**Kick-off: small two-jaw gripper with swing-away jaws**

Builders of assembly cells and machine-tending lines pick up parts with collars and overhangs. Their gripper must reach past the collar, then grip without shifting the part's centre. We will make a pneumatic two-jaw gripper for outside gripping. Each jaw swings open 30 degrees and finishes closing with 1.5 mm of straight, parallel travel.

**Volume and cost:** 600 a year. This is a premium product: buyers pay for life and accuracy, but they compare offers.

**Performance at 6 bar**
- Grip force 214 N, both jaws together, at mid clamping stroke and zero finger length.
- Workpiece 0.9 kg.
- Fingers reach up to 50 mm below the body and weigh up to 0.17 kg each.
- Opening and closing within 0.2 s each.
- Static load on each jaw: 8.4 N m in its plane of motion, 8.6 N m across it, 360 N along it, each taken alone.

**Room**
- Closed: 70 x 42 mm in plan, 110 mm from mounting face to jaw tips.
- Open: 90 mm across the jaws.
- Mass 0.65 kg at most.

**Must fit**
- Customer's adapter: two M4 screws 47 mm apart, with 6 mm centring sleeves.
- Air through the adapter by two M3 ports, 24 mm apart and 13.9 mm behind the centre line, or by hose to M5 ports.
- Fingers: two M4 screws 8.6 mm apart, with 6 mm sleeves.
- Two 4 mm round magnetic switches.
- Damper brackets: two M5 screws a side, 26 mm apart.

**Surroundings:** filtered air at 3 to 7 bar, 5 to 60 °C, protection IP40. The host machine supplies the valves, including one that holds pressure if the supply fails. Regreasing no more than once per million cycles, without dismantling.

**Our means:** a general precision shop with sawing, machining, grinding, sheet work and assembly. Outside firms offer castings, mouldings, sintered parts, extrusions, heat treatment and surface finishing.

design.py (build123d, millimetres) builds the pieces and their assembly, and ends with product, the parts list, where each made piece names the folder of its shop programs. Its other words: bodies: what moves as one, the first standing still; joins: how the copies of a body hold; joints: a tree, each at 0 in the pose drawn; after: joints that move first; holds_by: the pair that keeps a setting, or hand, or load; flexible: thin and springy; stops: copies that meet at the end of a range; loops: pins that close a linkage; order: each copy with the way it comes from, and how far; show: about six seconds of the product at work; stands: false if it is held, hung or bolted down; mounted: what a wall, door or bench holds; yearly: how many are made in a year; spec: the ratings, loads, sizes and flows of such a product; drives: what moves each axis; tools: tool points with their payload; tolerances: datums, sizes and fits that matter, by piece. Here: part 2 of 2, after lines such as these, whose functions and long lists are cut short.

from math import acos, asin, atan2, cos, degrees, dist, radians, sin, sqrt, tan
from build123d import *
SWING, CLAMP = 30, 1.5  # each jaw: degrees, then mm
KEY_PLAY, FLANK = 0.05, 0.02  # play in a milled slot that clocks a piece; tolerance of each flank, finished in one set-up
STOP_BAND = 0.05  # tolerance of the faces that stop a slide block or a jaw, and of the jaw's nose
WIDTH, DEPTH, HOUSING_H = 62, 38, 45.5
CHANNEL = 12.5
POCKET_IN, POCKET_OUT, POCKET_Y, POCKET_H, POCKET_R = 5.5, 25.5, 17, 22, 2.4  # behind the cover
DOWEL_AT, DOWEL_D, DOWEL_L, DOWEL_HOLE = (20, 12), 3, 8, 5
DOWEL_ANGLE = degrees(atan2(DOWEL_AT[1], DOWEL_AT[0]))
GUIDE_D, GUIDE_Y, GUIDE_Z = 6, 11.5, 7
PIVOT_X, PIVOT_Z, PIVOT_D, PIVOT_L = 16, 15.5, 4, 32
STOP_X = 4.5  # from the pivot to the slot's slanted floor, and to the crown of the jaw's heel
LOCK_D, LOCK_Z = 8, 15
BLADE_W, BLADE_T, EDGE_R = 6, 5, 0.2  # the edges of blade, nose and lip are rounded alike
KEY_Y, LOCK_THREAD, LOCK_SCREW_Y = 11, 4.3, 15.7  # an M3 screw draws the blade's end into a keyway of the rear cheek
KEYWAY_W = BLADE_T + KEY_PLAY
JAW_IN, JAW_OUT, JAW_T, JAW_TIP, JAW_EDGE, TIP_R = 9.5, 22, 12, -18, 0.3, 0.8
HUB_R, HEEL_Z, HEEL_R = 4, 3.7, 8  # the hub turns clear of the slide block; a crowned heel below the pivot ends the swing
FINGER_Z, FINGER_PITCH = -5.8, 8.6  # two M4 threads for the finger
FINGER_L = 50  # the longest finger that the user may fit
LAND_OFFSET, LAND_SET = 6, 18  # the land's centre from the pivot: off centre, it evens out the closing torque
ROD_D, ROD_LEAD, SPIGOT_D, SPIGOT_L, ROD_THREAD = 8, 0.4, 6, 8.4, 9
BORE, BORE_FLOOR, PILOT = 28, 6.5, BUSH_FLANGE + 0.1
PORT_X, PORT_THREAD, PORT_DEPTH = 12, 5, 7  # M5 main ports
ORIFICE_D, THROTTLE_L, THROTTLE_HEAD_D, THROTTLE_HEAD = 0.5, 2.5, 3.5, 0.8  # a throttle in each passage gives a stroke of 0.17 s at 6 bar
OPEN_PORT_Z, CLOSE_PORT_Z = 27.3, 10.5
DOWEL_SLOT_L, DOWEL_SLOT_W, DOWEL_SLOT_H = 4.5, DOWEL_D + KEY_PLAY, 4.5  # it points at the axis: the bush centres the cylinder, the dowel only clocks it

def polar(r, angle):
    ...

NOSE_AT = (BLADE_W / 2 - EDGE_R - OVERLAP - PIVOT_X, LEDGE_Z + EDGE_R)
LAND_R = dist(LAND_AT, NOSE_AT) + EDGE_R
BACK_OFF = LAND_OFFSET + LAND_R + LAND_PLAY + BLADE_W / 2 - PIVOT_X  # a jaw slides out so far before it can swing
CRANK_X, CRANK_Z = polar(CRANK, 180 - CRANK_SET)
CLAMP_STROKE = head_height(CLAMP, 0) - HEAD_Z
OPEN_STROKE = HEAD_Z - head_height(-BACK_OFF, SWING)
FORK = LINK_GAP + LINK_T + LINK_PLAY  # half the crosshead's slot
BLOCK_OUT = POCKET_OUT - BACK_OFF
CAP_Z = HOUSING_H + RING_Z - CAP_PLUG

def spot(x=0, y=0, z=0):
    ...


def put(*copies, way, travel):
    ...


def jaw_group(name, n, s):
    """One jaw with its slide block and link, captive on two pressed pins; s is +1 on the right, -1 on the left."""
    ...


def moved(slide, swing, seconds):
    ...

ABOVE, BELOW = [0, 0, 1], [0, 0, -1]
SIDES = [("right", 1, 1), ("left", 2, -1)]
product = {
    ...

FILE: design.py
    "loops": [{"between": [f"{side} link", f"{side} jaw"], "at": spot(s * (PIVOT_X + CRANK_X), s * FORK / 2, PIVOT_Z + CRANK_Z), "axis": [0, 1, 0]} for side, n, s in SIDES],
    "stops": [
        {"joint": "piston", "at": CLAMP_STROKE, "between": ["Piston rod-1", "Housing-1"]},
        {"joint": "piston", "at": -OPEN_STROKE, "between": ["Bumper-1", "Cylinder-1"]},
        *[{"joint": f"{side} slide", "at": -BACK_OFF, "between": [f"Slide block-{n}", "Housing-1"]} for side, n, s in SIDES],
        *[{"joint": f"{side} slide", "at": CLAMP, "between": ["Piston rod-1", "Housing-1"]} for side, n, s in SIDES],
        *[{"joint": f"{side} swing", "at": SWING, "between": [f"Jaw-{n}", f"Slide block-{n}"]} for side, n, s in SIDES],
    ],
    # At 6 and 7 bar. With 20 N of seal friction and greased guides (0.1) the jaws give 214 N together at mid stroke, and 180 N at their tips
    "drives": [{"joint": "piston", "by": ["Cylinder-1", "Piston-1"], "rated": 340, "peak": 395, "speed": 35}],
    "tools": [{"on": "Jaw-1", "at": spot(JAW_IN, 0, JAW_TIP), "payload_kg": 0.9}],
    # Lubricant: lithium-complex high-pressure grease with MoS2, NLGI 2, friction 0.08 to 0.1. It goes on lands, noses, lips, blade, guide rods,
    # all pins and the crosshead's flats, and fills notches and link slots; it is renewed through the open channel every 2 million cycles.
    # Bore, rod, seals and guide band take pneumatic seal grease.
    "order": [
        {"put": ["Housing-1"]},
        put("Rod bush-1", "Dowel-1", way=ABOVE, travel=10),
        put("Side strip-1", "Side strip-2", way=ABOVE, travel=22),
        {"group": "cylinder", "steps": [
            {"put": ["Cylinder-1"]},
            put("Throttle-1", "Throttle-2", way=[0, 1, 0], travel=12),
            put("Rod seal-1", way=BELOW, travel=10),
        ]},
        put("@cylinder", way=ABOVE, travel=15),
        put("Tie screw-1", "Tie screw-2", way=BELOW, travel=60),
        jaw_group("right jaw", 1, 1),
        jaw_group("left jaw", 2, -1),
        {"group": "linkage", "steps": [
            {"put": ["Piston rod-1"]},
            put("@right jaw", way=[1, 0, -1], travel=25),
            put("Link pin-3", way=[0, 1, 0], travel=15),
            put("@left jaw", way=[-1, 0, -1], travel=25),
            put("Link pin-4", way=[0, 1, 0], travel=15),
        ]},
        # One gripper holds both jaws parallel by their finger ends, the other leads the rod into the bush. The slide blocks hang plumb
        # and stop under the pockets' roofs, in line with the guide rods' seats
        put("@linkage", way=BELOW, travel=70),
        put("Guide rod-1", "Guide rod-2", way=[1, 0, 0], travel=65),
        put("Set screw-1", way=[0, 1, 0], travel=10),
        put("Set screw-2", way=[0, -1, 0], travel=10),
        # Both notches level the blade in its keyway while its screw is tightened
        put("Lock pin-1", way=[0, -1, 0], travel=35),
        put("Lock screw-1", way=[0, 1, 0], travel=15),
        {"group": "washer", "steps": [{"put": ["Magnet washer-1"]}, put("Bumper-1", way=BELOW, travel=5)]},
        put("@washer", way=ABOVE, travel=30),
        {"group": "piston", "steps": [
            {"put": ["Piston-1"]},
            put("Guide band-1", way=BELOW, travel=8),
            put("Piston seal-1", way=ABOVE, travel=6),
            put("Magnet-1", "Spigot seal-1", way=BELOW, travel=6),
        ]},
        put("@piston", way=ABOVE, travel=25),
        put("Piston screw-1", way=ABOVE, travel=30),
        {"group": "cap", "steps": [{"put": ["Cap-1"]}, put("Cap seal-1", way=BELOW, travel=6)]},
        put("@cap", way=ABOVE, travel=15),
        put("Retaining ring-1", way=ABOVE, travel=6),
        put("Cover-1", way=BELOW, travel=22),
        put("Cover screw-1", "Cover screw-2", way=BELOW, travel=25),
        put("Nut strip-1", way=[1, 0, 0], travel=10),
        put("Strip screw-1", "Strip screw-2", way=[1, 0, 0], travel=15),
        put("Nut strip-2", way=[-1, 0, 0], travel=10),
        put("Strip screw-3", "Strip screw-4", way=[-1, 0, 0], travel=15),
        put("Port plug-1", "Port plug-2", way=ABOVE, travel=8),
        put("Port ring-1", "Port ring-2", "Centring sleeve-1", "Centring sleeve-2", way=ABOVE, travel=6),
        put("Label-1", way=[0, -1, 0], travel=5),
    ],
    "show": [
        *[moved(-BACK_OFF * k / 2, 0, 0.25) for k in (1, 2)],
        moved(-BACK_OFF, SWING, 1.5),
        moved(-BACK_OFF, 0, 1.5),
        *[moved(-BACK_OFF * k / 2, 0, 0.25) for k in (1, 0)],
        *[moved(CLAMP * k / 3, 0, 0.35) for k in (1, 2, 3, 2, 1, 0)],
    ],
    # The flanks of the lock pin's keyway and of the dowel's slot, and the faces that set the land's play, the nose's overlap and the end of the swing
    "tolerances": {
        "Housing": {"general": "ISO 2768-mK", "features": [
            *[{"at": [0, (CHANNEL / 2 + KEY_Y) / 2, LOCK_Z + s * KEYWAY_W / 2], "place": FLANK} for s in (1, -1)],
            *[{"at": [s * POCKET_OUT, GUIDE_Y, PIVOT_Z], "place": STOP_BAND} for s in (1, -1)],
            {"at": [0, -GUIDE_Y, LOCK_Z], "size": "H7", "position": 2 * STOP_BAND},
        ]},
        "Slide block": {"general": "ISO 2768-mK", "features": [
            {"at": [BLOCK_OUT - PIVOT_X, GUIDE_Y, 0], "place": STOP_BAND},
            {"at": list(Vector(STOP_X, 0, -HEEL_Z).rotate(Axis.Y, -SWING)), "place": STOP_BAND},
        ]},
        # Land, nose and heel are held to the pivot's bore, as finished, after barrel polishing
        "Jaw": {"general": "ISO 2768-mK", "features": [
            {"at": [x, -JAW_T / 4, z], "position": 2 * STOP_BAND}
            for x, z in (polar(LAND_OFFSET + LAND_R, 180 - LAND_SET), (NOSE_AT[0] - EDGE_R, NOSE_AT[1]), (STOP_X, -HEEL_Z))
        ]},
        "Lock pin": {"general": "ISO 2768-mK", "features": [{"at": [s * BLADE_W / 2, 0, DEPTH / 2], "place": FLANK} for s in (1, -1)]},
        "Cylinder": {"general": "ISO 2768-mK", "features": [{"at": list(Vector(*DOWEL_AT, DOWEL_SLOT_H / 2) + polar(s * DOWEL_SLOT_W / 2, DOWEL_ANGLE + 90)), "place": FLANK} for s in (1, -1)]},
    },
    "stands": False,
    "mounted": ["Cylinder-1"],
    "spec": {
        "grams": 580,
        "size": [WIDTH, DEPTH, None],
        "ip": 40,
        "mates": [["Nut strip-1", "M4"], ["Jaw-1", "M4"], ["Cylinder-1", "M5"], ["Housing-1", "M5"]],
        "work": [{"drive": "piston", "by": "fluid", "out": "right slide", "travel": CLAMP, "newtons": 107, "rated": 340}],
        "loads": [
            {"in": "Cylinder-1", "bar": 7},
            # The rated moments of 8.4 and 8.6 N m, as forces at the end of the longest finger
            {"on": "Jaw-1", "newtons": 168, "way": [1, 0, 0], "at": spot(JAW_IN, 0, -FINGER_L)},
            {"on": "Jaw-1", "newtons": 172, "way": [0, 1, 0], "at": spot(PIVOT_X, 0, -FINGER_L)},
            {"on": "Jaw-1", "newtons": 360, "way": BELOW, "at": spot(PIVOT_X, 0, FINGER_Z)},
        ],
        "flows": [
            {"of": "air", "bar": 7, "in": spot(PORT_X, DEPTH / 2 - 1, HOUSING_H + OPEN_PORT_Z), "out": spot(-ROD_D, 0, CAP_Z - 1), "bore": ORIFICE_D},
            {"of": "air", "bar": 7, "in": spot(-PORT_X, DEPTH / 2 - 1, HOUSING_H + CLOSE_PORT_Z), "out": spot(ROD_D, 0, HOUSING_H + BORE_FLOOR + 2), "bore": ORIFICE_D},
        ],
    },
}
